Hello,

We make small robot arms and radio-controlled models, and we need a digital hobby servo: a small position drive that follows a pulse signal. We expect to take about 50,000 a year. It sits in the middle of the market, so cost counts, but not ahead of strength.

At 6 V it should turn at 500 degrees a second and give 0.59 N m when stalled. The commanded range is 120 degrees. In normal work it lifts 1.3 kg on a 15 mm arm, about 0.2 N m, for up to two minutes at a time, and now and then it will stall for a second or two. Stalled, the arm can push the tip of the shaft sideways with 39 N. A bad signal may also hold it at full torque against the end of its travel. None of this may break it. Free play at the arm should stay under 2 degrees.

The body passes through an opening of 34 x 18 mm. It is held by four screws on a 38 x 8 mm pattern, in our rubber bushes, which have a 4.1 mm neck and push in from the ends. Please stay within 48 mm overall length, 25 mm below the mounting face, 14 mm above it, and 25 g without the lead. The output axis stands upright on the centreline, 7.8 mm from the middle of the screw pattern.

Our arms have a 21-tooth spline, 4.9 mm across and 3 mm deep, and an M2.5 screw. The supply is 4.8 to 6.0 V. The signal is a pulse of 900 to 2,100 microseconds at 50 Hz. The lead is about 250 mm long, leaves at the shaft end and ends in a three-way socket of 2.54 mm pitch with the supply in the middle. People will tug on it.

The servo is used dry. Users should be able to open it with a small screwdriver to change a gear.

Regards

# The design

**What the arm asks of the inside**

Three loads follow from the brief. The first is 0.59 N m of stall torque. The second is the 39 N that this torque makes on a 15 mm arm, acting at the shaft's tip. The third is the same torque against an end stop. At a stop radius of 4.5 mm that is 590 / 4.5 = 131 N.

Speed sets the ratio. 500 degrees a second is 83 rpm. A brushed N20 motor, 12 x 10 x 15 mm, is wound to order for 20,000 rpm on 6 V. I keep 15 % of that for drag in the gears, which leaves 17,000 rpm, so I need about 204:1. Its stall torque is 4.5 mN m. Through 203:1 without loss that gives 0.91 N m, so the gears must pass 65 %. I expect about 75 % from greased spur gears, or 0.69 N m, which has to be measured.

**Four stages on four axes**

Three equal stages would need 5.9:1 each. With a ten-tooth pinion of module 0.4 at the output, the last wheel would be about 24 mm across, wider than the 18 mm opening. So I take four: 10:53 in module 0.2, 9:36 and 11:34 in module 0.3, and 10:31 in module 0.4. The product is 203.

A motor lying down would need a right-angle mesh, so it stands upright with its shaft up. The gears lie on a deck above it, and the sensor and board lie below.

One pin per compound gear, all in a row, would put the last axis 21.7 mm from the output. A wheel there would run out through the end of a 31 mm case. Instead the first and third gears share a centre pin 8.2 mm from the output, and the second gear turns on a short pin 6.75 mm further on. That puts the short pin almost exactly over the motor's pinion. I carry it on a hollow tower that covers the pinion, and the second wheel sits over the tower like a hat. The hat also lifts the second pinion to the level of the third wheel.

The output wheel is 12.9 mm over its teeth and clears the end wall by 0.2 mm, so there is no room for a larger one.

**Teeth and presses**

The last mesh carries 590 / 6.2 = 95 N along the pitch circle, or 101 N along the line of action. On 2.7 mm of face in module 0.4, with a form factor of 0.3, the pinion's root sees about 290 MPa. I use 42CrMo4 hardened to 45 HRC there, and also for the other two steel pinions and the third wheel. The second wheel is loaded far less and stays as quenched and tempered bar.

The first mesh carries only 4.5 N, so its wheel can be acetal, moulded over its steel pinion. At stall its teeth see 4.5 / (1.7 x 0.2 x 0.36) = 37 MPa, against a yield of about 65 MPa at room temperature. That is for short stalls only, and the strength when warm and over many stalls has still to be worked out.

The second and third wheels drive their pinions through press fits. With no losses at all, the stalled motor puts 95 and 295 N mm through them. I estimate that they slip at no less than 236 and 370 N mm. The pinions are hobbed from end to end, so stubs of their teeth bite in the bores.

**Holding the shaft**

The horn's 39 N acts 4.85 mm above the middle of the upper bearing, and the bearings are 7 mm apart. With the horn force in its worst direction for each, the upper one takes 66 + 27 = 93 N and the lower one 74 + 27 = 101 N. A plain nylon bore at the top would lose about 93 x 0.2 x 2.5 = 47 N mm to friction and would wear loose. I fit ball bearings, 5 x 8 x 2 above and 4 x 8 x 2 below, with static ratings of 120 and 140 N.

The lower bearing sits inside a hub under the output wheel, on a hollow spigot of the deck. The sensor's shaft comes up through that spigot. Each bearing is pressed into the case by the ring that stands still, on small crush ribs. The output gear slips into the other two rings with 0.01 mm of play, so assembly never presses through the balls.

**Knowing the angle, and stopping**

A 5 kilohm potentiometer sits under the deck in line with the output. A rigid joint would load its shaft with every error of alignment, so a small acetal coupler slides 0.15 mm each way in the gear and, across that, on the shaft. It fits the gear one way only.

A lug on the output wheel meets two posts in the lid at 95 degrees each way. That is well past the commanded 60 and inside the potentiometer's 220 degrees in all. At 131 N with a 1.25 mm lever, a buttress section of 1.5 x 3 mm sees about 73 MPa. Moist glass-filled nylon breaks at about 110 MPa at room temperature, and at less beside a hot motor.

**Case and output gear at 50,000 a year**

This volume pays for moulds, so the case is three shells in PA6-GF30, parted at 9.2 and 19.4 mm above the base. The middle shell holds the motor, sensor and gear pins. The lid holds the upper bearing and the mounting tabs. The cup closes the bottom. The walls are mostly 0.9 to 1.3 mm thick with 0.55 degrees of draft, or 1 degree in the cup.

The output gear combines wheel, hub, lug, a blind socket that is not round, and the spline. Cut from bar, it would need turning, hobbing, milling and a blind broaching step. I have it metal injection moulded in 420 stainless steel, then tapped, hardened, and ground for both bearings in one holding.

The motor with its brass pinion, the potentiometer, bearings, dowel pins, screws and lead are bought.

**Board and lead**

The board, 26.6 x 13 x 0.8 mm, lies under the motor and hangs on the motor's tags and the potentiometer's pins, which are soldered straight into it. There is no loose wiring to the motor or the sensor. The three 26 AWG cores pass through a TPU grommet moulded onto them. The case squeezes it at the lower seam, and its inner flange takes a tug.

**Putting it together**

1. The pins go into the deck; the motor and potentiometer go in from below.
2. The grommet slides into its notch and the board, with the lead already on it, is soldered.
3. From above come the first gear, the second gear, the lower bearing, the coupler on the centred potentiometer, the output gear and the third gear.
4. After greasing, the lid goes on with its bearing, then the cup.
5. Four 1.4 x 22 mm screws driven from the top clamp all three shells.

For a gear change, the arm comes off its spline and the servo comes out of its mount, because the tabs belong to the lid. The four screws then free the lid, and the gears lift out.

**Verdicts**

- Speed: to be tested. 20,000 / 203 = 98.5 rpm, or 591 degrees a second without drag. At 500 the motor still has 15 % of its stall torque, 0.69 mN m, to turn the gears. A 17,000 rpm winding would reach 502 at best, which leaves almost nothing for drag. The price is current: with the same 4.5 mN m at stall, the faster winding draws 1.4 x 20 / 17 = 1.65 A there instead of 1.4 A, and it runs warmer in the two-minute lift.
- Stall torque: to be tested, since it rests on the 65 % efficiency.
- Range: met, 120 degrees commanded, with the stops outside it.
- 1.3 kg on 15 mm: the torque is met, at 0.19 N m, for which the gears need pass only 21 %. The two-minute duty is to be tested. I expect 0.56 A there, and 0.56² x 3.6 ohm puts about 1.1 W into the motor. I estimate that about 0.12 N m can be held for good.
- Stalls: to be tested, once the firmware is written. Nothing measures the motor's heat, so I have the firmware work it out from pulse width and speed, and set it to cut the current to 0.33 A after 2 s of stall. That is the current for the 0.12 N m that can be held for good.
- 39 N on the shaft: met, 93 of 120 N and 101 of 140 N at the bearings.
- Full torque against a stop: not shown yet. At 0.59 N m it puts about 95 N on the upper bearing and 102 N on the lower, but at 0.69 N m about 110 of 120 N and 119 of 140 N, with 85 MPa in the buttress. The firmware must cap the stall current, and the buttress needs a sum with the nylon's warm strength; the blow on arrival is to be tested.
- Free play: to be tested; I estimate 1.5 degrees.
- Opening: met, 16.5 mm wide and 32.1 mm long with the grommet's outer end.
- Overall size: met, 42.8 mm long, 21.9 mm below the mounting face and 12.3 mm above.
- Mass: met, about 21 to 22 g.
- Screw pattern, bushes, axis, spline, horn screw, lead and plug: met as given.
- Supply: to be tested on the finished board. Only the bare board is in the model, and its regulator has to hold 3.3 V from 4.8 V.
- Signal: to be tested, once the firmware is written.
- Tug on the lead: to be tested.
- Opening with a screwdriver: met, by four PH0 screws from the top.
- Cost: not costed.

Some weak spots stay open. There is no slip clutch, so a blow on the arm goes through the teeth; the buyer has yet to say how hard a blow to expect. There is no shaft seal and the bearings are open, which suits dry use only. The pinion bores are sized before hardening, so the first lot has to show that they still turn freely on their pins; if not, they must be honed afterwards.

design.py (build123d, millimetres) builds the pieces and their assembly, and ends with product, the parts list, where each made piece names the folder of its shop programs. Its other words: bodies: what moves as one, the first standing still; joins: how the copies of a body hold; joints: a tree, each at 0 in the pose drawn; couples: gears, screws, belts and cables; cables: drawn only; order: each copy with the way it comes from, and how far; show: about six seconds of the product at work; yearly: how many are made in a year; spec: the ratings, loads, sizes and flows of such a product; drives: what moves each axis; tools: tool points with their payload; tolerances: datums, sizes and fits that matter, by piece. Part 1 of 2:

FILE: design.py
import math
from collections import namedtuple

from build123d import *

# The three case shells share the product's origin, in the middle of the base; the lead leaves at -x.

# Case
LENGTH, WIDTH, SHOULDER = 31, 16.5, 28.4
CORNER_R = 1.5
LOWER_SEAM, UPPER_SEAM = 9.2, 19.4
WALL, LID_WALL, ROOF = 1.2, 1.0, 1.1
THIN_ROOF = 0.8  # the deck under the first wheel and the lid over the third
DRAFT, CUP_DRAFT = 0.55, 1
PLAY = 0.05  # a side in seats
SLACK = 0.2  # where a part lies between two shells and must not hold them apart
LEAD_IN, SEAT_LEAD_IN = 0.3, 0.2
CRUSH, CRUSH_R = 0.03, 0.25  # ribs in moulded seats: they give, and so grip through the mould's scatter and the nylon's swelling
BASE_EDGE_R, SIDE_EDGE_R, END_EDGE_R, BLEND_R = 0.5, 0.2, 0.6, 0.2
DIMPLE_D, DIMPLE_DEPTH, DIMPLE_PIP_D = 2.4, 0.6, 1.0  # recess in the base
TONGUE_T, TONGUE_H = 0.5, 0.6  # locates the lower seam
LIP_T, LIP_H, LIP_DRAFT, LIP_RIB_PITCH = 0.9, 0.8, 5, (18, 6)  # locates the upper seam
RIB_T, INNER_R = 0.9, 0.4  # inner ribs, and the fillet where floor meets wall

# Mounting tabs
TAB_SPAN, TAB_Z, TAB_T, TAB_R = 42.8, 21.9, 2.4, 2
MOUNT_PITCH = (38, 8)
MOUNT_D, MOUTH_W = 4.1, 2.3
GUSSET, GUSSET_T = 1.4, 0.5
PARTING_X, PARTING_STEP = 13.8, 0.1  # where the mould's parting climbs from the seam to a tab, and how far the wall steps in there

# Lid
STEP_TOP, STEP_BACK, STEP_FRONT, STEP_R = 29.4, -12.2, -1.6, 7.3
RAISED_W, RAISED_DRAFT, RAISED_EDGE_R = 14.3, 3, 0.15
BOSS_D, BOSS_TOP_D, BOSS_KNEE, BOSS_TOP, BOSS_KNEE_R = 11.1, 9.1, 30.4, 31.2, 0.7
PIP_D, PIP_TOP, PIP_EDGE_R = 3, 29.9, 0.25
PAD_BACK, PAD_FRONT, PAD_TOP = 1.6, 11, 29.7
LABEL_L, LABEL_W, LABEL_T, LABEL_R = 8.7, 13.6, 0.2, 0.5

# Screws
SCREW_PITCH = (27.7, 13.2)
SCREW_D, SCREW_LEAD, SCREW_L = 1.4, 0.45, 22
HEAD_D, HEAD_H, HEAD_RIM, CROSS_L, CROSS_W, CROSS_CORE, CROSS_DEPTH, CROSS_ANGLE = 2.6, 1.0, 0.5, 2.3, 0.4, 1.1, 0.8, 26.5
SCREW_SEAT, RECESS, RECESS_R = 27.5, 3.1, 1.5
CLEAR_D, PILOT_D, PILOT_FLOOR, POST_R = 1.5, 1.15, 2.2, 1.7

# Gear train: 20 degree involutes; each pinion is shifted out as far as its wheel is shifted in
PRESSURE_ANGLE, SHIFT, FINE_SHIFT, BACKLASH = 20, 0.4, 0.3, 0.015
WHEEL_THINNING = 0.035  # the wheels carry most of the backlash that moulded centres need
Teeth = namedtuple("Teeth", "module count shift thinning depth", defaults=(BACKLASH, 2.25))
# The first mesh has 0.055 of backlash and 0.08 under the tips: it runs with its centres 0.08 off either way
MOTOR_PINION, WHEEL_1 = Teeth(0.2, 10, FINE_SHIFT, 0.02, 2.4), Teeth(0.2, 53, -FINE_SHIFT, WHEEL_THINNING, 2.4)
PINION_1, WHEEL_2 = Teeth(0.3, 9, SHIFT), Teeth(0.3, 36, -SHIFT, WHEEL_THINNING)
PINION_2, WHEEL_3 = Teeth(0.3, 11, SHIFT), Teeth(0.3, 34, -SHIFT, WHEEL_THINNING)
PINION_3, OUTPUT_WHEEL = Teeth(0.4, 10, SHIFT), Teeth(0.4, 31, -SHIFT, WHEEL_THINNING)


def centres(pinion, wheel):
    return pinion.module * (pinion.count + wheel.count) / 2


def tip_d(teeth):
    return teeth.module * (teeth.count + 2 + 2 * teeth.shift)


OUTPUT_X = -7.8
CENTRE_X = OUTPUT_X + centres(PINION_3, OUTPUT_WHEEL)
SHORT_X = CENTRE_X + centres(PINION_1, WHEEL_2)
MOTOR_X = CENTRE_X + centres(MOTOR_PINION, WHEEL_1)

# Levels and widths of the gears
TIP_GAP, TOOTH_CHAMFER, TIP_CHAMFER, COLLAR_H = 0.2, 0.1, 0.2, 0.1
FACE_GAP, END_FLOAT = 0.4, 0.15  # gears that overlap keep 0.15 between their faces at the ends of their floats
END_PLAY = END_FLOAT / 3  # under, between and over the two gears of the centre pin
DECK_Z = UPPER_SEAM - ROOF
WELL_Z = DECK_Z + THIN_ROOF  # the first wheel runs in a well of the deck
WHEEL_1_W, WHEEL_2_W, WHEEL_3_W, OUTPUT_W = 1.7, 1.1, 1.5, 2.7
WHEEL_1_Z = WELL_Z + COLLAR_H + END_PLAY
WHEEL_2_Z = WHEEL_1_Z + WHEEL_1_W + FACE_GAP
OUTPUT_Z = WHEEL_2_Z + WHEEL_2_W + FACE_GAP
WHEEL_3_Z = OUTPUT_Z + OUTPUT_W + FACE_GAP
HAT_D, HAT_BORE, HAT_CROWN = 6.4, 4.8, 1.8  # wheel 2 sits like a hat over the tower
HAT_H = WHEEL_3_Z - FACE_GAP - WHEEL_2_Z
MOTOR_PINION_W, PINION_2_W = 1.9, 2.1
PINION_1_W, PINION_3_W = WHEEL_2_W + 2 * FACE_GAP - END_PLAY, OUTPUT_W + FACE_GAP
MOTOR_PINION_Z = WHEEL_1_Z + (WHEEL_1_W - MOTOR_PINION_W) / 2
PINION_ROOM_TOP = MOTOR_PINION_Z + MOTOR_PINION_W + LEAD_IN
PINION_2_Z = WHEEL_2_Z + HAT_H - HAT_CROWN
TOWER_TOP = PINION_2_Z - END_PLAY
BORE_1, BORE_2, BORE_3 = 2.7, 3.5, 4.0  # in the wheels; each pinion's turned-down teeth key it there like a knurl
PRESS, LIGHT_PRESS, SLIP, RUN_PLAY = 0.03, 0.02, 0.01, 0.04  # on the diameter: pinions in wheels, motor pinion and upper bearing, turning rings, gears on pins
SHANK_2_LIMITS, SHANK_3_LIMITS, BORE_3_LIMITS = [-0.01, 0.015], [0, 0.01], [0, 0.02]  # after hardening
Pin = namedtuple("Pin", "diameter length top")
CENTRE_PIN, SHORT_PIN = Pin(1.5, 12, 29.1), Pin(1.2, 7, 28.9)
PIN_BORE_1, PIN_BORE_2, PIN_BORE_3 = (pin.diameter + RUN_PLAY for pin in (CENTRE_PIN, SHORT_PIN, CENTRE_PIN))
# Each pinion: width of its teeth, diameter and length of its shank, bore
PINION_1_BLANK = (PINION_1_W, BORE_1, WHEEL_1_W, PIN_BORE_1)
PINION_2_BLANK = (PINION_2_W, BORE_2 + PRESS, HAT_CROWN, PIN_BORE_2)
PINION_3_BLANK = (PINION_3_W, BORE_3 + PRESS, WHEEL_3_W, PIN_BORE_3)
PIN_BOSS_D, COLLAR_D = 3.2, 2.6
TOWER_D, PLINTH_D = 4.4, 6.6

# Output
SPLINE_D, SPLINE_ROOT_D, SPLINE_TEETH, SPLINE_LAND, SPLINE_TOP = 4.9, 4.3, 21, 0.14, 34.2  # 21T horn spline
SPLINE_CHAMFER, DRILL_POINT = 0.35, 118
HORN_THREAD, HORN_PITCH, HORN_THREAD_L, HORN_DRILL, HORN_DRILL_L = 2.5, 0.45, 4.5, 2.05, 5.6  # M2.5 horn screw
SHANK_D, SHAFT_HOLE_D = 5.55, 5.2
Bearing = namedtuple("Bearing", "bore outside width")
UPPER_BEARING, LOWER_BEARING = Bearing(5, 8, 2), Bearing(4, 8, 2)  # MR85 and MR84
SHANK_TOP, RING_T, RELIEF, SHOULDER_W = 28.2, 0.4, 0.2, 0.6  # a seat's shoulder bears on the outer ring only
# Each bearing is pressed into the case by the ring that stands still; the output gear slips into the two rings that turn
UPPER_BEARING_Z, LOWER_BEARING_Z = SHANK_TOP + END_FLOAT, WHEEL_2_Z
JOURNAL_D, LOWER_SEAT_D, UPPER_SEAT_D = UPPER_BEARING.bore - SLIP, LOWER_BEARING.outside + SLIP, UPPER_BEARING.outside - LIGHT_PRESS
JOURNAL_TOP = UPPER_BEARING_Z + UPPER_BEARING.width + PLAY
HUB_D = 9.8  # under the wheel, round the lower bearing
SEAT_Z = 28  # ceiling under the step
BRACE_L = 6  # gussets of the lower bearing's boss
COUPLER_W, COUPLER_FLAT, COUPLER_L, COUPLER_R = 3.4, 1.2, 2.9, 0.3
GATE_ROOM = 0.65  # in the socket, over the coupler's top face, which carries its gate
DRIFT, COUPLER_RIB_PITCH = 0.15, 0.7  # the coupler slides so far each way: along x in the gear, along y on the shaft
SOCKET_Z = LOWER_BEARING_Z + LOWER_BEARING.width + RELIEF
LUG_W, LUG_R, LUG_H, STOP_R = 2.2, 5.3, 2, 4.5  # stop lug: width at the axis, reach, height, and where it bears
TRAVEL = 60  # commanded, each way from neutral
HARD_STOP, STOP_POST_T, BUTTRESS_L, BUTTRESS_T = 95, 1.2, 3.8, 1.5  # where the lug lies flat on a post of the lid
POST_X = OUTPUT_X + LUG_W / 2 * math.sin(math.radians(HARD_STOP))

# Motor, N20 frame
MOTOR_D, MOTOR_FLATS, MOTOR_L, MOTOR_EDGE_R = 12, 10, 15, 0.4
MOTOR_BOSS_D, MOTOR_BOSS_H, MOTOR_SHAFT_D = 4, 0.6, 1
TAG_PITCH, TAG_W, TAG_T, TAG_L = 8.6, 0.9, 0.3, 1.3
POCKET_DEPTH, POCKET_RIB_PITCH = 5, 4

# Potentiometer
POT_D, POT_H, POT_TAB_W, POT_TAB_L = 9, 3.6, 6, 5.8
POT_SHAFT_D, POT_FLAT, POT_SHAFT_IN, POT_SHAFT_TOP, POT_HOLE_D = 1.5, 1.1, 3, 26.8, 1.9
POT_PIN_PITCH, POT_PIN_Y, POT_PIN_D, POT_PIN_L = 2, -5.2, 0.5, 13
POT_SEAT_H, POT_BOSS_D, POT_PILOT_L = 2.2, 2.8, 3.5
POT_BOSS_H = POT_H - 2 * PLAY  # short, so that the screw's flange bears on the potentiometer
POT_SCREW_R, POT_SCREW_ANGLE, POT_SCREW_L, POT_FLANGE_D, POT_FLANGE_T = 6, 35, 3, 4.6, 0.4
POT_SCREW_AT = (OUTPUT_X + POT_SCREW_R * math.cos(math.radians(POT_SCREW_ANGLE)), POT_SCREW_R * math.sin(math.radians(POT_SCREW_ANGLE)))

# Board
BOARD_L, BOARD_W, BOARD_T, BOARD_CORNER = 26.6, 13, 0.8, 2.8
BOARD_TOP = DECK_Z - MOTOR_L
BOARD_BOSS_HOLE, TAG_HOLE, LEAD_HOLE, POT_PIN_HOLE = 4.2, 1.2, 0.8, 0.8
LEAD_PAD_X, LEAD_PAD_PITCH = -9.5, 2
TAG_PADS = [(MOTOR_X, side * TAG_PITCH / 2) for side in (-1, 1)]
LEAD_PADS = [(LEAD_PAD_X, k * LEAD_PAD_PITCH) for k in (-1, 0, 1)]  # signal, supply, ground
POT_PADS = [(OUTPUT_X + k * POT_PIN_PITCH, POT_PIN_Y) for k in (-1, 0, 1)]  # ground, wiper, 3.3 V
LEDGE_PITCH, LEDGE_Y = 18, 6

# Lead, grommet and plug
CORE_D, LEAD_BEND = 1.2, 3.8
GROMMET_W, GROMMET_NECK_W, GROMMET_H, GROMMET_OUT, GROMMET_IN, GROMMET_R = 6.6, 5.4, 3.2, 1.1, 0.9, 0.3
GROMMET_FLANGE_W = 8  # inside the case, where it takes a pull on the lead
NOTCH_H = 2.8  # the closed case squeezes the grommet by an eighth
LEAD_Z = LOWER_SEAM + NOTCH_H / 2
PLUG_L, PLUG_W, PLUG_T, PLUG_PITCH, PLUG_KEY = 14, 7.9, 2.7, 2.54, 0.7  # JR servo plug
CONTACT, CONTACT_BOX_L, CONTACT_WALL, PLUG_NOSE, PLUG_MOUTH, LATCH_WINDOW = 1.7, 7, 0.2, 0.8, 0.9, 3.5
PLUG_X = -104
# The lead's middle core outside the case, about 250 long: place and heading
LEAD_PATH = [((-25, 0.6, 8.9), (-1, 0, -0.3)), ((-33.5, 0.2, 7.5), (-1, 0.05, -0.05)), ((-47.5, 3, 6.8), (-1, 0.3, -0.05)), ((-66.5, 9, 5.7), (-1, 0.45, -0.05)),
             ((-86.5, 20.5, 4.5), (-1, 0.6, -0.1)), ((-105, 33, 3), (-1, 0.75, -0.1)), ((-124, 48.5, 1.5), (-1, 0.85, 0)), ((-145, 57, 1), (-1, -0.1, 0)),
             ((-160, 36, 1), (0, -1, 0)), ((-143, 8, 1), (1, -0.6, 0)), ((-112, 0, PLUG_T / 2), (1, 0, 0))]

RISING, HANGING = (Align.CENTER, Align.CENTER, Align.MIN), (Align.CENTER, Align.CENTER, Align.MAX)


def upward(z):
    return Plane.XY.offset(z)


def downward(z):
    """A sketch plane that faces down; its y runs against the product's."""
    return Plane((0, 0, z), x_dir=(1, 0, 0), z_dir=(0, 0, -1))


def lean(height, angle=DRAFT):
    return height * math.tan(math.radians(angle))


def polar(radius, angle):
    return radius * math.cos(angle), radius * math.sin(angle)


def edges_at(part, z):
    return part.edges().filter_by(lambda e: abs(e.bounding_box().min.Z - z) < 1e-3 and e.bounding_box().size.Z < 1e-3)


def rims(part, z, diameter):
    return edges_at(part, z).filter_by(GeomType.CIRCLE).filter_by(lambda e: abs(2 * e.radius - diameter) < 1e-3)


def room_outline(inset, post_r=POST_R):
    """The case's inside: a rectangle less the four screw posts."""
    with BuildSketch(mode=Mode.PRIVATE) as outline:
        Rectangle(LENGTH - 2 * inset, WIDTH - 2 * inset)
        with GridLocations(*SCREW_PITCH, 2, 2):
            Circle(post_r, mode=Mode.SUBTRACT)
        fillet(outline.vertices(), INNER_R + LEAD_IN)
    return outline.sketch


def crush_ribs(x, z, diameter, count=3, side=1):
    """The ribs' section at the level z, in a bore (side 1) or on a spigot (side -1)"""
    with BuildSketch(upward(z), mode=Mode.PRIVATE) as ribs:
        with Locations((x, 0)), PolarLocations(diameter / 2 + side * (CRUSH_R - CRUSH), count):
            Circle(CRUSH_R)
    return ribs.sketch


def coupler_outline(drift=0):
    """Round at one end and square at the other, so that coupler and socket go together one way only"""
    with BuildSketch(mode=Mode.PRIVATE) as outline:
        with Locations((-drift, 0)):
            Circle(COUPLER_W / 2)
            Rectangle(COUPLER_W, 2 * COUPLER_W, align=(Align.MIN, Align.CENTER), mode=Mode.SUBTRACT)
            Rectangle(COUPLER_FLAT + 2 * drift, COUPLER_W, align=(Align.MIN, Align.CENTER))
        fillet(outline.vertices().group_by(Axis.X)[-1], COUPLER_R)
    return outline.sketch


def lug_outline():
    """The stop lug points to -x; its sides close in so that each meets its post flat"""
    with BuildSketch(mode=Mode.PRIVATE) as outline:
        tip = LUG_W / 2 - lean(LUG_R, HARD_STOP - 90)
        Polygon((0, LUG_W / 2), (-LUG_R, tip), (-LUG_R, -tip), (0, -LUG_W / 2), align=None)
        fillet(outline.vertices().group_by(Axis.X)[0], BLEND_R)
    return outline.sketch


def gear_outline(teeth):
    """An involute wheel with a tooth on +x."""
    pitch_r = teeth.module * teeth.count / 2
    pressure = math.radians(PRESSURE_ANGLE)
    base_r, tip_r = pitch_r * math.cos(pressure), tip_d(teeth) / 2
    root_r = tip_r - teeth.depth * teeth.module
    thickness = teeth.module * (math.pi / 2 + 2 * teeth.shift * math.tan(pressure)) - teeth.thinning

    def half_angle(r):
        roll = math.acos(min(base_r / r, 1))
        return thickness / (2 * pitch_r) + math.tan(pressure) - pressure - math.tan(roll) + roll

    foot_r = max(base_r, root_r)
    radii = [foot_r + (tip_r - foot_r) * share for share in (0, 0.15, 0.4, 0.7, 1)]
    step = 2 * math.pi / teeth.count
    with BuildSketch(mode=Mode.PRIVATE) as outline:
        with BuildLine():
            for middle in (k * step for k in range(teeth.count)):
                for side in (-1, 1):
                    Spline([polar(r, middle + side * half_angle(r)) for r in radii])
                    if root_r < base_r:
                        Line(*(polar(r, middle + side * half_angle(base_r)) for r in (root_r, base_r)))
                ThreePointArc([polar(tip_r, middle + side * half_angle(tip_r)) for side in (-1, 0, 1)])
                ThreePointArc([polar(root_r, middle + a) for a in (half_angle(foot_r), step / 2, step - half_angle(foot_r))])
        make_face()
    return outline.sketch


def spline_corners():
    """The corners of the horn spline's vee teeth, with a tooth on +x."""
    step, land = 2 * math.pi / SPLINE_TEETH, SPLINE_LAND / SPLINE_D
    tooth = ((SPLINE_D, -land), (SPLINE_D, land), (SPLINE_ROOT_D, step / 2 - land), (SPLINE_ROOT_D, step / 2 + land))
    return [polar(d / 2, k * step + a) for k in range(SPLINE_TEETH) for d, a in tooth]


def make_bottom_case():
    ledge_top = BOARD_TOP - BOARD_T - SLACK
    with BuildPart() as case:
        with BuildSketch(downward(LOWER_SEAM)):
            RectangleRounded(LENGTH, WIDTH, CORNER_R)
        extrude(amount=LOWER_SEAM, taper=CUP_DRAFT)
        fillet(edges_at(case, 0), BASE_EDGE_R)
        with BuildSketch(downward(LOWER_SEAM)):
            add(room_outline(WALL))
        extrude(amount=LOWER_SEAM - ROOF, taper=CUP_DRAFT, mode=Mode.SUBTRACT)
        fillet(edges_at(case, ROOF), INNER_R)
        # Tongue along both sides and the label end
        with BuildSketch(upward(LOWER_SEAM)):
            add(room_outline(WALL - TONGUE_T, POST_R + LEAD_IN))
            Rectangle(LENGTH - 2 * WALL, WIDTH - 2 * WALL, mode=Mode.SUBTRACT)
            with Locations((-LENGTH / 2, 0)):
                Rectangle(2 * WALL, WIDTH, mode=Mode.SUBTRACT)
        extrude(amount=TONGUE_H, taper=CUP_DRAFT)
        # Four ledges catch the board, which hangs on the motor's tags and the potentiometer's pins
        with BuildSketch(upward(ROOF)):
            Rectangle(LEDGE_PITCH + RIB_T, WIDTH - WALL)
            Rectangle(LEDGE_PITCH - RIB_T, WIDTH, mode=Mode.SUBTRACT)
            Rectangle(LENGTH, 2 * LEDGE_Y, mode=Mode.SUBTRACT)
        extrude(amount=ledge_top - ROOF)
        # Dimple, backed by a pad that keeps the floor even
        with BuildSketch(upward(ROOF)):
            Circle(DIMPLE_D / 2 + ROOF)
        extrude(amount=DIMPLE_DEPTH, taper=45)
        with BuildSketch():
            Circle(DIMPLE_D / 2)
            Circle(DIMPLE_PIP_D / 2, mode=Mode.SUBTRACT)
        extrude(amount=DIMPLE_DEPTH, mode=Mode.SUBTRACT)
        # Pilot holes for the thread-forming screws
        with Locations(upward(LOWER_SEAM)), GridLocations(*SCREW_PITCH, 2, 2):
            CounterSinkHole(PILOT_D / 2, CLEAR_D / 2, LOWER_SEAM - PILOT_FLOOR, 60)
    return case.part


def make_middle_case():
    flat = MOTOR_FLATS / 2 + PLAY
    with BuildPart() as case:
        with BuildSketch(downward(UPPER_SEAM)):
            RectangleRounded(LENGTH, WIDTH, CORNER_R)
        extrude(amount=UPPER_SEAM - LOWER_SEAM, taper=DRAFT)
        # Everything from here on lies inside
        with BuildSketch(upward(LOWER_SEAM)):
            add(room_outline(WALL))
        extrude(amount=DECK_Z - LOWER_SEAM, taper=DRAFT, mode=Mode.SUBTRACT)
        fillet(edges_at(case, DECK_Z), INNER_R)
        # Rebate for the bottom case's tongue, and the grommet's notch
        with BuildSketch(upward(LOWER_SEAM)):
            add(room_outline(WALL - TONGUE_T - 2 * PLAY))
            with Locations((-LENGTH / 2, 0)):
                Rectangle(2 * (WALL + LEAD_IN), WIDTH, mode=Mode.SUBTRACT)
        extrude(amount=TONGUE_H + SLACK, mode=Mode.SUBTRACT)
        with BuildSketch(upward(LOWER_SEAM)):
            with Locations((-LENGTH / 2, 0)):
                Rectangle(4 * WALL, GROMMET_NECK_W)
        extrude(amount=NOTCH_H, mode=Mode.SUBTRACT)
        # Motor pocket: a cross wall at one flat, two ribs at the other and one at each round side
        with BuildSketch(downward(DECK_Z)):
            with Locations((MOTOR_X - flat, 0)):
                Rectangle(RIB_T, WIDTH - WALL, align=(Align.MAX, Align.CENTER))
            with Locations((MOTOR_X + flat, 0)), GridLocations(0, POCKET_RIB_PITCH, 1, 2):
                Rectangle((LENGTH - WALL) / 2 - MOTOR_X - flat, RIB_T, align=(Align.MIN, Align.CENTER))
            with Locations((MOTOR_X, 0)), PolarLocations(MOTOR_D / 2 + PLAY, 2, 90):
                Rectangle((WIDTH - WALL - MOTOR_D) / 2, RIB_T, align=(Align.MIN, Align.CENTER))
        extrude(amount=POCKET_DEPTH, taper=DRAFT)
        with BuildSketch(downward(DECK_Z)):
            with Locations((CENTRE_X, 0)):
                Circle(PIN_BOSS_D / 2)
            with Locations((MOTOR_X - flat - RIB_T / 2, 0)):
                Rectangle(PIN_BOSS_D, PIN_BOSS_D, align=(Align.MIN, Align.CENTER), mode=Mode.SUBTRACT)
        extrude(amount=DECK_Z - (CENTRE_PIN.top - CENTRE_PIN.length) + ROOF)
        # Potentiometer seat, open where its tab keys it, and the boss for its screw
        with BuildSketch(upward(DECK_Z)):
            with Locations((OUTPUT_X, 0)):
                Circle(POT_D / 2 + PLAY + RIB_T)
                Circle(POT_D / 2 + PLAY, mode=Mode.SUBTRACT)
                Rectangle(POT_TAB_W + 2 * PLAY, POT_D, align=(Align.CENTER, Align.MAX), mode=Mode.SUBTRACT)
        extrude(amount=-POT_SEAT_H)
        chamfer(rims(case, DECK_Z - POT_SEAT_H, POT_D + 2 * PLAY), LEAD_IN)
        with BuildSketch(downward(DECK_Z)):
            with Locations((POT_SCREW_AT[0], -POT_SCREW_AT[1])):
                Circle(POT_BOSS_D / 2)
        extrude(amount=POT_BOSS_H, taper=DRAFT)
        with Locations((*POT_SCREW_AT, DECK_Z - POT_BOSS_H)):
            Cylinder(PILOT_D / 2, POT_PILOT_L, align=RISING, mode=Mode.SUBTRACT)
        chamfer(rims(case, DECK_Z - POT_BOSS_H, PILOT_D), (CLEAR_D - PILOT_D) / 2)
        # Tower over the motor pinion for the short pin; the first wheel's well cuts it back
        with BuildSketch(upward(UPPER_SEAM)):
            with Locations((SHORT_X, 0)):
                Circle(PLINTH_D / 2)
        extrude(amount=WHEEL_2_Z - FACE_GAP - UPPER_SEAM)
        with BuildSketch(upward(UPPER_SEAM)):
            with Locations((SHORT_X, 0)):
                Circle(TOWER_D / 2)
        extrude(amount=TOWER_TOP - UPPER_SEAM, taper=DRAFT)
        with BuildSketch(downward(TOWER_TOP)):
            with Locations((CENTRE_X, 0)):
                Circle(tip_d(WHEEL_1) / 2 + TIP_GAP)
        extrude(amount=TOWER_TOP - WELL_Z, taper=DRAFT, mode=Mode.SUBTRACT)
        # Room for the motor pinion, and a seat whose ribs centre the motor's boss
        with Locations((MOTOR_X, 0, DECK_Z)):
            Cylinder(MOTOR_BOSS_D / 2, THIN_ROOF, align=RISING, mode=Mode.SUBTRACT)
            Cylinder(tip_d(MOTOR_PINION) / 2 + TIP_GAP, PINION_ROOM_TOP - DECK_Z, align=RISING, mode=Mode.SUBTRACT)
        chamfer(rims(case, DECK_Z, MOTOR_BOSS_D), SEAT_LEAD_IN)
        extrude(crush_ribs(MOTOR_X, WELL_Z, MOTOR_BOSS_D), SEAT_LEAD_IN - THIN_ROOF)
        # Hollow boss with a ribbed spigot for the lower bearing, braced against the last mesh; thrust collar for the first gear
        spigot_top = LOWER_BEARING_Z + LOWER_BEARING.width - 2 * PLAY
        with Locations((OUTPUT_X, 0, UPPER_SEAM)):
            Cylinder(LOWER_BEARING.bore / 2 + RING_T, LOWER_BEARING_Z - UPPER_SEAM, align=RISING)
            Cylinder(LOWER_BEARING.bore / 2, spigot_top - UPPER_SEAM, align=RISING)
        chamfer(rims(case, spigot_top, LOWER_BEARING.bore), LEAD_IN)
        extrude(crush_ribs(OUTPUT_X, LOWER_BEARING_Z, LOWER_BEARING.bore, 6, -1), spigot_top - LEAD_IN - LOWER_BEARING_Z)
        with BuildSketch(Plane.YZ.offset(OUTPUT_X)):
            root, crest = LOWER_BEARING.bore / 2, LOWER_BEARING_Z - LEAD_IN
            Polygon((-BRACE_L, UPPER_SEAM), (BRACE_L, UPPER_SEAM), (root, crest), (-root, crest), align=None)
        extrude(amount=RIB_T / 2, both=True)
        with Locations((CENTRE_X, 0, WELL_Z)):
            Cylinder(COLLAR_D / 2, COLLAR_H, align=RISING)
        # Lip for the top case; its eight ribs centre the lid, and with it the upper bearing
        with BuildSketch(upward(UPPER_SEAM)):
            with GridLocations(0, WIDTH - 2 * (LID_WALL + PLAY) - LIP_T, 1, 2):
                Rectangle(SCREW_PITCH[0] - 2 * (POST_R + LEAD_IN), LIP_T)
            with GridLocations(LENGTH - 2 * (LID_WALL + PLAY) - LIP_T, 0, 2, 1):
                Rectangle(LIP_T, SCREW_PITCH[1] - 2 * (POST_R + LEAD_IN))
        extrude(amount=LIP_H, taper=LIP_DRAFT)
        with BuildSketch(upward(UPPER_SEAM)):
            inset = 2 * (LID_WALL + CRUSH_R - CRUSH)
            with GridLocations(LIP_RIB_PITCH[0], WIDTH - inset, 2, 2):
                Circle(CRUSH_R)
            with GridLocations(LENGTH - inset, LIP_RIB_PITCH[1], 2, 2):
                Circle(CRUSH_R)
        extrude(amount=LIP_H - LEAD_IN)
        # Holes: sensor shaft, ribbed pin seats, case screws
        with Locations((OUTPUT_X, 0, spigot_top)):
            Hole(POT_HOLE_D / 2, spigot_top - DECK_Z)
        for x, pin, mouth in ((CENTRE_X, CENTRE_PIN, WELL_Z + COLLAR_H), (SHORT_X, SHORT_PIN, TOWER_TOP)):
            floor = pin.top - pin.length
            with Locations((x, 0, mouth)):
                CounterSinkHole(pin.diameter / 2, (pin.diameter + SEAT_LEAD_IN) / 2, mouth - floor, 60)
            extrude(crush_ribs(x, floor, pin.diameter), mouth - SEAT_LEAD_IN - floor)
        with BuildSketch(downward(UPPER_SEAM)):
            with GridLocations(*SCREW_PITCH, 2, 2):
                Circle(CLEAR_D / 2 + lean(UPPER_SEAM - LOWER_SEAM))
        extrude(amount=UPPER_SEAM - LOWER_SEAM, taper=DRAFT, mode=Mode.SUBTRACT)
    return case.part


def blended_profile(corners, radii):
    """Half the section of a round boss: corners (r, z) from its foot, which is blended, up to its flat top; radii for the others."""
    (foot_r, foot_z), top = corners[0], corners[-1][1]
    with BuildSketch(mode=Mode.PRIVATE) as profile:
        Polygon((0, foot_z - PLAY), (foot_r + BLEND_R, foot_z - PLAY), (foot_r + BLEND_R, foot_z), *corners, (0, top), align=None)
        for corner, radius in zip(corners, (BLEND_R, *radii)):
            fillet(profile.vertices().sort_by_distance(corner)[0], radius)
    return profile.sketch


def tab_blend(z):
    """The blend between the lid's ends and the tabs' upper faces, which lie at z; it stops short of the sides."""
    inset = lean(z - UPPER_SEAM)
    with BuildPart(mode=Mode.PRIVATE) as blend:
        with BuildSketch(upward(z)):
            RectangleRounded(LENGTH - 2 * inset, WIDTH - 2 * inset, CORNER_R - inset)
        extrude(amount=2 * BLEND_R)
        with Locations((0, 0, z)):
            Box(TAB_SPAN, 2 * WIDTH, BLEND_R, align=HANGING)
        fillet(edges_at(blend, z).filter_by(lambda e: abs(e.center().X) < LENGTH / 2 and abs(e.center().Y) < WIDTH / 2), BLEND_R)
        with Locations((0, 0, z)):
            Box(LENGTH + 4 * BLEND_R, WIDTH - 2 * BLEND_R, 2 * BLEND_R, mode=Mode.INTERSECT)
    return blend.part


def make_top_case():
    ceiling = SHOULDER - ROOF
    tab_top = TAB_Z + TAB_T
    with BuildPart() as case:
        with BuildSketch(upward(UPPER_SEAM)):
            RectangleRounded(LENGTH, WIDTH, CORNER_R)
        extrude(amount=SHOULDER - UPPER_SEAM, taper=DRAFT)
        # Corners sunk for the screw heads, with a rounded rim
        with BuildSketch(upward(SCREW_SEAT)):
            with GridLocations(LENGTH, WIDTH, 2, 2):
                RectangleRounded(2 * RECESS, 2 * RECESS, RECESS_R)
        extrude(amount=SHOULDER - SCREW_SEAT, mode=Mode.SUBTRACT)
        fillet(edges_at(case, SHOULDER).filter_by(Axis.Y).sort_by(SortBy.LENGTH)[-2:], END_EDGE_R)
        fillet(edges_at(case, SHOULDER).filter_by(Axis.X).sort_by(SortBy.LENGTH)[-2:], SIDE_EDGE_R)
        fillet(edges_at(case, SHOULDER).filter_by(GeomType.CIRCLE), RAISED_EDGE_R)
        # Tabs, flush with the sides, with four open holes for mounting grommets
        with BuildSketch(upward(TAB_Z)):
            RectangleRounded(TAB_SPAN, WIDTH - 2 * lean(TAB_Z - UPPER_SEAM), TAB_R)
        extrude(amount=TAB_T, taper=DRAFT)
        with BuildSketch(upward(TAB_Z)):
            with GridLocations(*MOUNT_PITCH, 2, 2):
                Circle(MOUNT_D / 2)
            with GridLocations(TAB_SPAN, MOUNT_PITCH[1], 2, 2):
                Rectangle(TAB_SPAN - MOUNT_PITCH[0], MOUTH_W)
        extrude(amount=TAB_T, mode=Mode.SUBTRACT)
        add(tab_blend(tab_top))
        # Under each tab the wall steps in, and its draft runs the other way
        with BuildSketch(upward(UPPER_SEAM)):
            Rectangle(TAB_SPAN, 2 * WIDTH)
            Rectangle(2 * PARTING_X, 2 * WIDTH, mode=Mode.SUBTRACT)
        extrude(amount=TAB_Z - UPPER_SEAM, mode=Mode.SUBTRACT)
        with BuildSketch(downward(TAB_Z)):
            RectangleRounded(LENGTH - 2 * PARTING_STEP, WIDTH - 2 * PARTING_STEP, CORNER_R - PARTING_STEP)
        extrude(amount=TAB_Z - UPPER_SEAM, taper=DRAFT)
        end = LENGTH / 2 - lean(tab_top - UPPER_SEAM)
        with BuildSketch(Plane.XZ):
            Polygon((end - LEAD_IN, tab_top), (end + GUSSET, tab_top), (end - LEAD_IN, tab_top + GUSSET + LEAD_IN), align=None)
            mirror(about=Plane.YZ)
        extrude(amount=GUSSET_T / 2, both=True)
        # Step with a round back, label pad, pip over the centre pin and shaft boss, each blended at its foot
        with BuildSketch(upward(SHOULDER)) as step:
            with Locations((OUTPUT_X, 0)):
                Circle(STEP_R)
            with Locations((STEP_BACK, 0)):
                Rectangle(LENGTH, WIDTH, align=(Align.MIN, Align.CENTER), mode=Mode.SUBTRACT)
                Rectangle(STEP_FRONT - STEP_BACK, RAISED_W, align=(Align.MIN, Align.CENTER))
        extrude(amount=STEP_TOP - SHOULDER, taper=RAISED_DRAFT)
        extrude(step.sketch, -END_EDGE_R)
        with BuildSketch(upward(SHOULDER)):
            with Locations((PAD_BACK, 0)):
                Rectangle(PAD_FRONT - PAD_BACK, RAISED_W, align=(Align.MIN, Align.CENTER))
        extrude(amount=PAD_TOP - SHOULDER, taper=RAISED_DRAFT)
        feet = edges_at(case, SHOULDER).filter_by(GeomType.LINE).filter_by(lambda e: STEP_BACK + PLAY < e.center().X < PAD_FRONT + PLAY and abs(e.center().Y) < RAISED_W / 2 + PLAY)
        fillet(feet, BLEND_R)
        fillet(edges_at(case, STEP_TOP) + edges_at(case, PAD_TOP), RAISED_EDGE_R)
        with BuildSketch(Plane((CENTRE_X, 0, 0), x_dir=(1, 0, 0), z_dir=(0, -1, 0))):
            add(blended_profile([(PIP_D / 2, SHOULDER), (PIP_D / 2 - lean(PIP_TOP - SHOULDER, RAISED_DRAFT), PIP_TOP)], [PIP_EDGE_R]))
        revolve(axis=Axis((CENTRE_X, 0, 0), (0, 0, 1)))
        with BuildSketch(Plane((OUTPUT_X, 0, 0), x_dir=(1, 0, 0), z_dir=(0, -1, 0))):
            knee_r = BOSS_D / 2 - lean(BOSS_KNEE - STEP_TOP, RAISED_DRAFT)
            add(blended_profile([(BOSS_D / 2, STEP_TOP), (knee_r, BOSS_KNEE), (BOSS_TOP_D / 2, BOSS_TOP)], [BOSS_KNEE_R, RAISED_EDGE_R]))
        revolve(axis=Axis((OUTPUT_X, 0, 0), (0, 0, 1)))
        # Everything from here on lies inside
        with BuildSketch(upward(UPPER_SEAM)):
            add(room_outline(LID_WALL))
        extrude(amount=ceiling - UPPER_SEAM, taper=DRAFT, mode=Mode.SUBTRACT)
        # Floors under the screw recesses; the step and the pad are cored out
        with BuildSketch(upward(SCREW_SEAT - ROOF)):
            with GridLocations(LENGTH, WIDTH, 2, 2):
                RectangleRounded(2 * (RECESS + RIB_T), 2 * (RECESS + RIB_T), RECESS_R + RIB_T)
            Rectangle(LENGTH - LID_WALL, WIDTH - LID_WALL, mode=Mode.INTERSECT)
        extrude(amount=ceiling - SCREW_SEAT + ROOF)
        with BuildSketch(upward(ceiling)):
            with Locations((OUTPUT_X, 0)):
                Circle(RAISED_W / 2 - ROOF)
            with Locations((STEP_FRONT - ROOF, 0)):
                Rectangle(LENGTH, RAISED_W, align=(Align.MIN, Align.CENTER), mode=Mode.SUBTRACT)
                Rectangle(STEP_FRONT - ROOF - OUTPUT_X, RAISED_W - 2 * ROOF, align=(Align.MAX, Align.CENTER))
        extrude(amount=SEAT_Z - ceiling, mode=Mode.SUBTRACT)
        with BuildSketch(upward(ceiling)):
            with Locations(((PAD_BACK + PAD_FRONT) / 2, 0)):
                RectangleRounded(PAD_FRONT - PAD_BACK - 2 * ROOF, RAISED_W - 2 * ROOF, CORNER_R)
        extrude(amount=PAD_TOP - SHOULDER, mode=Mode.SUBTRACT)
        with Locations((CENTRE_X, 0, ceiling)):
            Cylinder(tip_d(WHEEL_3) / 2 + FACE_GAP, ROOF - THIN_ROOF, align=RISING, mode=Mode.SUBTRACT)
        # Ribbed seat of the upper bearing; the relief keeps its shoulder off the inner ring
        seat_depth = UPPER_BEARING_Z + UPPER_BEARING.width - SEAT_Z
        with Locations((OUTPUT_X, 0, SEAT_Z)):
            for diameter, depth in ((UPPER_SEAT_D, seat_depth), (UPPER_BEARING.outside - 2 * SHOULDER_W, seat_depth + RELIEF), (SHAFT_HOLE_D, BOSS_TOP - SEAT_Z)):
                Cylinder(diameter / 2, depth, align=RISING, mode=Mode.SUBTRACT)
        chamfer(rims(case, SEAT_Z, UPPER_SEAT_D), LEAD_IN)
        extrude(crush_ribs(OUTPUT_X, UPPER_BEARING_Z, UPPER_BEARING.outside, 6), UPPER_BEARING.width)
        # Two posts for the stop lug, each with a buttress behind it that ends short of the third wheel
        with BuildSketch(upward(WHEEL_3_Z)):
            with Locations((POST_X, 0)):
                Rectangle(STOP_POST_T, WIDTH - LID_WALL, align=(Align.MIN, Align.CENTER))
                with GridLocations(0, 2 * STOP_R, 1, 2):
                    Rectangle(BUTTRESS_L, BUTTRESS_T, align=(Align.MIN, Align.CENTER))
            with Locations((OUTPUT_X, 0)):
                Circle(UPPER_BEARING.outside / 2 + PLAY, mode=Mode.SUBTRACT)
            with Locations((CENTRE_X, 0)):
                Circle(tip_d(WHEEL_3) / 2 + FACE_GAP, mode=Mode.SUBTRACT)
        extrude(amount=SEAT_Z + LEAD_IN - WHEEL_3_Z)
        # Thrust bosses with the ribbed sockets of the two gear pins
        for x, pin, face, root in ((CENTRE_X, CENTRE_PIN, WHEEL_3_Z + WHEEL_3_W + END_PLAY, SHOULDER - THIN_ROOF),
                                   (SHORT_X, SHORT_PIN, TOWER_TOP + HAT_CROWN + PINION_2_W + END_FLOAT, PAD_TOP - ROOF)):
            floor = pin.top + SLACK
            with Locations((x, 0, face)):
                Cylinder(PIN_BOSS_D / 2, root - face, align=RISING)
                Cylinder(pin.diameter / 2, floor - face, align=RISING, mode=Mode.SUBTRACT)
            chamfer(rims(case, face, pin.diameter), SEAT_LEAD_IN)
            extrude(crush_ribs(x, floor, pin.diameter), face + SEAT_LEAD_IN - floor)
        with BuildSketch(upward(UPPER_SEAM)):
            with GridLocations(*SCREW_PITCH, 2, 2):
                Circle(CLEAR_D / 2 + lean(SCREW_SEAT - UPPER_SEAM))
        extrude(amount=SCREW_SEAT - UPPER_SEAM, taper=DRAFT, mode=Mode.SUBTRACT)
    return case.part


def make_label():
    with BuildPart() as label:
        with BuildSketch():
            RectangleRounded(LABEL_L, LABEL_W, LABEL_R)
        extrude(amount=LABEL_T)
    return label.part


def output_wheel(shank_h):
    """The output gear's moulded outside up to its shoulder: hub, teeth, stop lug and shank"""
    with BuildPart(mode=Mode.PRIVATE) as wheel:
        extrude(gear_outline(OUTPUT_WHEEL), OUTPUT_W)
        with BuildSketch(downward(0)):
            Circle(HUB_D / 2)
        extrude(amount=OUTPUT_Z - LOWER_BEARING_Z, taper=DRAFT)
        with BuildSketch(upward(OUTPUT_W)):
            add(lug_outline())
        extrude(amount=LUG_H)
        with BuildSketch(upward(OUTPUT_W)):
            Circle(SHANK_D / 2)
        extrude(amount=shank_h - OUTPUT_W, taper=DRAFT)
    return wheel.part


def make_output_gear():
    """Hub, wheel, stop lug, shank, journal and horn spline in one piece; z = 0 is the wheel's underside."""
    foot, shoulder, tip = LOWER_BEARING_Z - OUTPUT_Z, SHANK_TOP - OUTPUT_Z, SPLINE_TOP - OUTPUT_Z
    journal_top = JOURNAL_TOP - OUTPUT_Z
    with BuildPart() as gear:
        add(output_wheel(shoulder))
        Cylinder(JOURNAL_D / 2, journal_top, align=RISING)
        with BuildSketch(upward(journal_top)):
            Polygon(*spline_corners(), align=None)
        extrude(amount=tip - journal_top)
        with BuildSketch(Plane.XZ):
            Polygon((SPLINE_D / 2 - SPLINE_CHAMFER, tip), (SPLINE_D / 2 + SPLINE_CHAMFER, tip - 2 * SPLINE_CHAMFER), (SPLINE_D / 2 + SPLINE_CHAMFER, tip), align=None)
        revolve(axis=Axis.Z, mode=Mode.SUBTRACT)
        # Tapped hole for the horn screw
        with BuildSketch(Plane.XZ):
            drill_r, thread_r = HORN_DRILL / 2, HORN_THREAD / 2
            Polygon((0, tip), (0, tip - HORN_DRILL_L - lean(drill_r, 90 - DRILL_POINT / 2)), (drill_r, tip - HORN_DRILL_L), (drill_r, tip - HORN_THREAD_L), (thread_r, tip - HORN_THREAD_L),
                    (thread_r, tip - TOOTH_CHAMFER), (thread_r + TOOTH_CHAMFER, tip), align=None)
        revolve(axis=Axis.Z, mode=Mode.SUBTRACT)
        # Lower bearing seat with its relief, and the one-way socket for the coupler
        with Locations((0, 0, foot)):
            Cylinder(LOWER_SEAT_D / 2, LOWER_BEARING.width, align=RISING, mode=Mode.SUBTRACT)
            Cylinder(LOWER_BEARING.outside / 2 - SHOULDER_W, LOWER_BEARING.width + RELIEF, align=RISING, mode=Mode.SUBTRACT)
        chamfer(rims(gear, foot, LOWER_SEAT_D), LEAD_IN)
        with BuildSketch(upward(SOCKET_Z - OUTPUT_Z)):
            add(coupler_outline(DRIFT))
        extrude(amount=COUPLER_L + GATE_ROOM, mode=Mode.SUBTRACT)
    return gear.part


def pinion_profile(teeth, width, shank_d, shank_l, bore):
    """Half the turned blank: the shank from z = 0, then the full teeth."""
    shank_r, tip_r, top, c = shank_d / 2, tip_d(teeth) / 2, shank_l + width, TOOTH_CHAMFER
    outside = [(shank_r - c, 0), (shank_r, c), (shank_r, shank_l), (tip_r, shank_l), (tip_r, top - TIP_CHAMFER), (tip_r - TIP_CHAMFER, top)]
    return [*outside, (bore / 2 + c, top), (bore / 2, top - c), (bore / 2, c), (bore / 2 + c, 0)]


def pinion(teeth, *blank):
    """A pinion hobbed from end to end, so that the stubs of its teeth key it in its wheel"""
    with BuildPart() as gear:
        with BuildSketch(Plane.XZ):
            Polygon(*pinion_profile(teeth, *blank), align=None)
        revolve(axis=Axis.Z)
        extrude(gear_outline(teeth), gear.part.bounding_box().max.Z, mode=Mode.INTERSECT)
    return gear.part


def make_pinion_1():
    return pinion(PINION_1, *PINION_1_BLANK)


def make_pinion_2():
    return pinion(PINION_2, *PINION_2_BLANK)


def make_pinion_3():
    return pinion(PINION_3, *PINION_3_BLANK)


def plain_wheel(teeth, width, bore):
    """A flat spur gear whose bore has a lead-in at one end"""
    with BuildPart() as wheel:
        extrude(gear_outline(teeth), width)
        with Locations((0, 0, width)):
            CounterSinkHole(bore / 2, bore / 2 + TOOTH_CHAMFER, counter_sink_angle=90)
    return wheel.part


def make_motor_pinion():
    return plain_wheel(MOTOR_PINION, MOTOR_PINION_W, MOTOR_SHAFT_D - LIGHT_PRESS)


def make_wheel_1():
    """Moulded over the toothed shank of its pinion"""
    with BuildPart() as wheel:
        extrude(gear_outline(WHEEL_1), WHEEL_1_W)
        add(make_pinion_1(), mode=Mode.SUBTRACT)
        Cylinder(PIN_BORE_1 / 2 + 2 * TOOTH_CHAMFER, WHEEL_1_W, align=RISING, mode=Mode.SUBTRACT)
    return wheel.part


def make_wheel_3():
    return plain_wheel(WHEEL_3, WHEEL_3_W, BORE_3)


def make_wheel_2():
    """A wheel with a hollow hub that lifts its pinion to the level of wheel 3"""
    with BuildPart() as wheel:
        extrude(gear_outline(WHEEL_2), WHEEL_2_W)
        Cylinder(HAT_D / 2, HAT_H, align=RISING)
        chamfer(rims(wheel, HAT_H, HAT_D), LEAD_IN)
        Cylinder(HAT_BORE / 2, HAT_H - HAT_CROWN, align=RISING, mode=Mode.SUBTRACT)
        with Locations((0, 0, HAT_H)):
            CounterSinkHole(BORE_2 / 2, BORE_2 / 2 + TOOTH_CHAMFER, counter_sink_angle=90)
    return wheel.part


def flatted_shaft(drift=0):
    """The potentiometer's D-section, with its flat toward +x; drift draws it out along y."""
    with BuildSketch(mode=Mode.PRIVATE) as section:
        if drift:
            SlotCenterToCenter(2 * drift, POT_SHAFT_D, rotation=90)
        else:
            Circle(POT_SHAFT_D / 2)
        with Locations((POT_FLAT - POT_SHAFT_D / 2, 0)):
            Rectangle(POT_SHAFT_D, 2 * POT_SHAFT_D, align=(Align.MIN, Align.CENTER), mode=Mode.SUBTRACT)
    return section.sketch


def make_coupler():
    """An Oldham slider: it keys the potentiometer's shaft to the output gear and takes up their offset"""
    with BuildPart() as coupler:
        extrude(coupler_outline(), COUPLER_L)
        chamfer(edges_at(coupler, COUPLER_L), SEAT_LEAD_IN)
        # Crush ribs take out the angular play: two on each side, and two on the flat of the bore
        with Locations(((COUPLER_FLAT - COUPLER_R) / 2, 0)), GridLocations(COUPLER_RIB_PITCH, COUPLER_W + 2 * (CRUSH - CRUSH_R), 2, 2):
            Cylinder(CRUSH_R, COUPLER_L - 2 * LEAD_IN, align=RISING)
        with BuildSketch():
            add(flatted_shaft(DRIFT))
            with Locations((POT_FLAT - POT_SHAFT_D / 2 + CRUSH_R - CRUSH, 0)), GridLocations(0, COUPLER_RIB_PITCH, 1, 2):
                Circle(CRUSH_R, mode=Mode.SUBTRACT)
        extrude(amount=COUPLER_L, mode=Mode.SUBTRACT)
        Cone(POT_SHAFT_D / 2 + RELIEF, POT_FLAT - POT_SHAFT_D / 2 - PLAY, 2 * LEAD_IN, align=RISING, mode=Mode.SUBTRACT)
    return coupler.part


def make_grommet():
    """A strain relief moulded onto the lead; it slides into the middle case's notch by its two grooves; x = 0 is the case's end"""
    with BuildPart() as grommet:
        with BuildSketch():
            with Locations((-GROMMET_OUT, 0)):
                RectangleRounded(GROMMET_OUT + WALL + PLAY + GROMMET_IN, GROMMET_W, GROMMET_R, align=(Align.MIN, Align.CENTER))
            with Locations((PLAY, 0)), GridLocations(0, GROMMET_W, 1, 2):
                Rectangle(WALL, GROMMET_W - GROMMET_NECK_W, align=(Align.MIN, Align.CENTER), mode=Mode.SUBTRACT)
            with Locations((WALL + PLAY, 0)):
                RectangleRounded(GROMMET_IN, GROMMET_FLANGE_W, GROMMET_R, align=(Align.MIN, Align.CENTER))
        extrude(amount=GROMMET_H / 2, both=True)
        with BuildSketch(Plane.YZ):
            SlotOverall(3 * CORE_D, CORE_D)
        extrude(amount=GROMMET_W, both=True, mode=Mode.SUBTRACT)
    return grommet.part


def make_control_board():
    """The bare board"""
    with BuildPart() as board:
        with BuildSketch() as outline:
            Rectangle(BOARD_L, BOARD_W)
            chamfer(outline.vertices(), BOARD_CORNER)
        extrude(amount=BOARD_T)
        for places, diameter in (([(MOTOR_X, 0)], BOARD_BOSS_HOLE), (TAG_PADS, TAG_HOLE), (LEAD_PADS, LEAD_HOLE), (POT_PADS, POT_PIN_HOLE)):
            with Locations(*places):
                Hole(diameter / 2)
    return board.part


def make_motor():
    """The can with its bearing bosses and tags; z = 0 is its front face"""
    with BuildPart() as motor:
        with BuildSketch():
            Circle(MOTOR_D / 2)
            Rectangle(MOTOR_FLATS, 2 * MOTOR_D, mode=Mode.INTERSECT)
        extrude(amount=-MOTOR_L)
        fillet(edges_at(motor, 0), MOTOR_EDGE_R)
        with Locations((0, 0, -MOTOR_L / 2)):
            Cylinder(MOTOR_BOSS_D / 2, MOTOR_L + 2 * MOTOR_BOSS_H)
        with BuildSketch(downward(-MOTOR_L)):
            with GridLocations(0, TAG_PITCH, 1, 2):
                Rectangle(TAG_W, TAG_T)
        extrude(amount=TAG_L)
        with Locations((0, 0, MOTOR_BOSS_H)):
            Hole((MOTOR_SHAFT_D + PLAY) / 2, MOTOR_L + MOTOR_BOSS_H)
    return motor.part


def make_motor_shaft():
    """The motor's plain, ground shaft"""
    top = MOTOR_PINION_Z + MOTOR_PINION_W - DECK_Z
    with BuildPart() as shaft:
        with Locations((0, 0, top)):
            Cylinder(MOTOR_SHAFT_D / 2, top + MOTOR_L - PLAY, align=HANGING)
        chamfer(edges_at(shaft, top), TOOTH_CHAMFER)
    return shaft.part


def make_potentiometer():
    """The body with its terminal tab and three long pins, which reach through the board; z = 0 is its mounting face"""
    with BuildPart() as pot:
        with BuildSketch():
            Circle(POT_D / 2)
            Rectangle(POT_TAB_W, POT_TAB_L, align=(Align.CENTER, Align.MAX))
        extrude(amount=-POT_H)
        with BuildSketch(upward(-POT_H)):
            with Locations((0, POT_PIN_Y)), GridLocations(POT_PIN_PITCH, 0, 3, 1):
                Circle(POT_PIN_D / 2)
        extrude(amount=-POT_PIN_L)
        chamfer(edges_at(pot, -POT_H - POT_PIN_L), TOOTH_CHAMFER)
        Hole((POT_SHAFT_D + PLAY) / 2, POT_SHAFT_IN + PLAY)
    return pot.part

def make_potentiometer_shaft():
    """Its flatted end enters the coupler"""
    foot, flat_from, top = -POT_SHAFT_IN, SOCKET_Z - RELIEF - DECK_Z, POT_SHAFT_TOP - DECK_Z
    with BuildPart() as shaft:
        with BuildSketch(upward(foot)):
            Circle(POT_SHAFT_D / 2)
        extrude(amount=flat_from - foot)
        with BuildSketch(upward(flat_from)):
            add(flatted_shaft())
        extrude(amount=top - flat_from)
        chamfer(edges_at(shaft, top), TOOTH_CHAMFER)
    return shaft.part


def ring(bore, outside, width):
    with BuildPart() as part:
        Cylinder(outside / 2, width, align=RISING)
        Hole(bore / 2)
        chamfer(part.edges().filter_by(GeomType.CIRCLE), PLAY)
    return part.part


def make_inner_ring(bearing):
    return ring(bearing.bore, bearing.bore + 2 * RING_T, bearing.width)


def make_outer_ring(bearing):
    with BuildPart() as outer:
        add(ring(bearing.outside - 2 * RING_T, bearing.outside, bearing.width))
        with BuildSketch(upward(RELIEF)):
            Circle(bearing.outside / 2 - RING_T)
            Circle(bearing.bore / 2 + RING_T + PLAY / 2, mode=Mode.SUBTRACT)
        extrude(amount=bearing.width - 2 * RELIEF)
    return outer.part


def make_pin(size):
    with BuildPart() as pin:
        Cylinder(size.diameter / 2, size.length, align=HANGING)
        chamfer(pin.edges().filter_by(GeomType.CIRCLE), TOOTH_CHAMFER)
    return pin.part


def make_screw(length, flange_d=0):
    """A thread-forming pan head screw with a cross recess; z = 0 is the face under its head."""
    with BuildPart() as screw:
        with BuildSketch(Plane.XZ) as head:
            with BuildLine():
                Polyline((0, HEAD_H), (0, 0), (HEAD_D / 2, 0), (HEAD_D / 2, HEAD_RIM))
                TangentArc((0, HEAD_H), (HEAD_D / 2, HEAD_RIM), tangent=(1, 0))
            make_face()
            fillet(head.vertices().sort_by_distance((HEAD_D / 2, HEAD_RIM))[0], BLEND_R)
        revolve(axis=Axis.Z)
        if flange_d:
            Cylinder(flange_d / 2, POT_FLANGE_T, align=RISING)
        Cylinder(SCREW_D / 2, length, align=HANGING)
        chamfer(edges_at(screw, -length), LEAD_IN)
        with BuildSketch(Plane.XZ, Plane.YZ):
            Polygon((-CROSS_L / 2, HEAD_H), (-CROSS_W / 2, HEAD_H - CROSS_DEPTH), (CROSS_W / 2, HEAD_H - CROSS_DEPTH), (CROSS_L / 2, HEAD_H), align=None)
        extrude(amount=CROSS_W / 2, both=True, mode=Mode.SUBTRACT)
        with BuildSketch(downward(HEAD_H)):
            Rectangle(CROSS_CORE, CROSS_CORE, rotation=45)
        extrude(amount=CROSS_DEPTH, taper=CROSS_ANGLE, mode=Mode.SUBTRACT)
    return screw.part


def make_plug():
    """Three-way socket, keyed by two bevelled edges; the lead enters at x = 0"""
    with BuildPart() as plug:
        Box(PLUG_L, PLUG_W, PLUG_T, align=(Align.MIN, Align.CENTER, Align.MIN))
        chamfer(edges_at(plug, 0).filter_by(Axis.X), PLUG_KEY)
        for size, depth in ((CONTACT + PLAY, PLUG_L - PLUG_NOSE), (PLUG_MOUTH, PLUG_L)):
            with BuildSketch(Plane.YZ):
                with Locations((0, PLUG_T / 2)), GridLocations(PLUG_PITCH, 0, 3, 1):
                    Rectangle(size, size)
            extrude(amount=depth, mode=Mode.SUBTRACT)
        # Windows of the contacts' latches
        with BuildSketch(upward(PLUG_T)):
            with Locations((PLUG_L - CONTACT_BOX_L, 0)), GridLocations(0, PLUG_PITCH, 1, 3):
                Rectangle(LATCH_WINDOW, CONTACT - 2 * CONTACT_WALL, align=(Align.MIN, Align.CENTER))
        extrude(amount=-PLUG_T / 2, mode=Mode.SUBTRACT)
    return plug.part


def make_plug_contact():
    """A box contact with a crimp barrel behind it; x = 0 is its nose"""
    with BuildPart() as contact:
        with BuildSketch(Plane.YZ):
            Rectangle(CONTACT, CONTACT)
        extrude(amount=-CONTACT_BOX_L)
        with BuildSketch(Plane.YZ):
            Circle(CORE_D / 2 + CONTACT_WALL)
        extrude(amount=PLUG_NOSE + CORE_D - PLUG_L)
        with BuildSketch(Plane.YZ):
            Circle(CORE_D / 2)
        extrude(amount=-PLUG_L, mode=Mode.SUBTRACT)
    return contact.part


def half_tooth(teeth):
    return 180 / teeth.count


if __name__ == "__main__":
    case_screw, contact = make_screw(SCREW_L), make_plug_contact()
    assembly = Compound(children=[
        Location((0, 0, 0)) * make_middle_case(),  # Middle case-1
        Location((0, 0, 0)) * make_bottom_case(),  # Bottom case-1
        Location((0, 0, 0)) * make_top_case(),  # Top case-1
        Location(((PAD_BACK + PAD_FRONT) / 2, 0, PAD_TOP)) * make_label(),  # Label-1
        *[Pos(0, 0, SCREW_SEAT) * place * case_screw for place in GridLocations(*SCREW_PITCH, 2, 2)],  # Case screw
        Location((MOTOR_X, 0, DECK_Z)) * make_motor(),  # Motor-1
        Location((MOTOR_X, 0, DECK_Z)) * make_motor_shaft(),  # Motor shaft-1
        Location((MOTOR_X, 0, MOTOR_PINION_Z + MOTOR_PINION_W), (180, 0, half_tooth(MOTOR_PINION))) * make_motor_pinion(),  # Motor pinion-1
        Location((CENTRE_X, 0, CENTRE_PIN.top)) * make_pin(CENTRE_PIN),  # Centre pin-1
        Location((SHORT_X, 0, SHORT_PIN.top)) * make_pin(SHORT_PIN),  # Short pin-1
        Location((CENTRE_X, 0, WHEEL_1_Z)) * make_wheel_1(),  # First wheel-1
        Location((CENTRE_X, 0, WHEEL_1_Z)) * make_pinion_1(),  # First pinion-1
        Location((SHORT_X, 0, WHEEL_2_Z), (0, 0, half_tooth(WHEEL_2))) * make_wheel_2(),  # Second wheel-1
        Location((SHORT_X, 0, PINION_2_Z)) * make_pinion_2(),  # Second pinion-1
        Location((CENTRE_X, 0, WHEEL_3_Z + WHEEL_3_W), (180, 0, 0)) * make_wheel_3(),  # Third wheel-1
        Location((CENTRE_X, 0, WHEEL_3_Z + WHEEL_3_W), (180, 0, half_tooth(PINION_3))) * make_pinion_3(),  # Third pinion-1
        Location((OUTPUT_X, 0, OUTPUT_Z)) * make_output_gear(),  # Output gear-1
        Location((OUTPUT_X, 0, SOCKET_Z)) * make_coupler(),  # Coupler-1
        Location((OUTPUT_X, 0, UPPER_BEARING_Z)) * make_inner_ring(UPPER_BEARING),  # Upper bearing inner ring-1
        Location((OUTPUT_X, 0, UPPER_BEARING_Z)) * make_outer_ring(UPPER_BEARING),  # Upper bearing outer ring-1
        Location((OUTPUT_X, 0, LOWER_BEARING_Z)) * make_inner_ring(LOWER_BEARING),  # Lower bearing inner ring-1
        Location((OUTPUT_X, 0, LOWER_BEARING_Z)) * make_outer_ring(LOWER_BEARING),  # Lower bearing outer ring-1
        Location((OUTPUT_X, 0, DECK_Z)) * make_potentiometer(),  # Potentiometer-1
        Location((OUTPUT_X, 0, DECK_Z)) * make_potentiometer_shaft(),  # Potentiometer shaft-1
        Location((*POT_SCREW_AT, DECK_Z - POT_H), (180, 0, 0)) * make_screw(POT_SCREW_L, POT_FLANGE_D),  # Potentiometer screw-1
        Location((0, 0, BOARD_TOP - BOARD_T)) * make_control_board(),  # Control board-1
        Location((-LENGTH / 2, 0, LEAD_Z)) * make_grommet(),  # Grommet-1
        Location((PLUG_X, 0, 0)) * make_plug(),  # Plug-1
        *[Location((PLUG_X + PLUG_L - PLUG_NOSE, k * PLUG_PITCH, PLUG_T / 2)) * contact for k in (-1, 0, 1)],  # Plug contact
    ])

UP, DOWN = [0, 0, 1], [0, 0, -1]
MOTOR = "DC motor N20, brushed, 6 V, 20000 rpm, stall 4.5 mNm at 1.65 A"
POTENTIOMETER = "potentiometer 5k linear, 9 mm, 220 degrees, flatted shaft, long pins"
LEAD = "servo lead 3 x 26 AWG with JR plug, 6 V 3 A"
MR85, MR84 = "ball bearing MR85 5x8x2", "ball bearing MR84 4x8x2"


def self_tapping(length):
    return [{"male": True, "d": SCREW_D, "pitch": -SCREW_LEAD, "from": [0, 0, 0], "to": [0, 0, -length]}]


def lead_core(k, colour):
    """One core of the flat lead, from its pad through the grommet to the plug."""
    y = k * CORE_D
    stations = [
        ([*LEAD_PADS[k + 1], BOARD_TOP], UP),
        ([LEAD_PAD_X, k * (LEAD_PAD_PITCH + CORE_D) / 2, LEAD_Z - LEAD_BEND], UP),
        ([LEAD_PAD_X - LEAD_BEND, y, LEAD_Z], [-1, 0, 0]),
        ([-LENGTH / 2 - GROMMET_OUT, y, LEAD_Z], [-1, 0, 0]),
        *[(list(Vector(at) + Vector(way).cross(Vector(UP)).normalized() * y), way) for at, way in LEAD_PATH],
        ([PLUG_X + 2 * CORE_D, -k * PLUG_PITCH, PLUG_T / 2], [1, 0, 0]),
    ]
    return {"d": CORE_D, "finish": f"{colour} plastic", "through": [["case", at, way] for at, way in stations]}


def hinge(name, body, x, z):
    return {"name": name, "type": "hinge", "on": "case", "moves": body, "at": [x, 0, z], "axis": UP}


def mesh(follows, drive, pinion_teeth, wheel_teeth, *between):
    return {"follows": follows, "drive": drive, "ratio": -wheel_teeth.count / pinion_teeth.count, "between": list(between)}


product = {
    "name": "Kpower digital mini servo",
    "yearly": 50000,
    "pieces": {
        "Top case": {"folder": "top_case", "material": "PA6-GF30", "finish": "#2b2b30 plastic"},
        "Middle case": {"folder": "middle_case", "material": "PA6-GF30", "finish": "#2b2b30 plastic"},
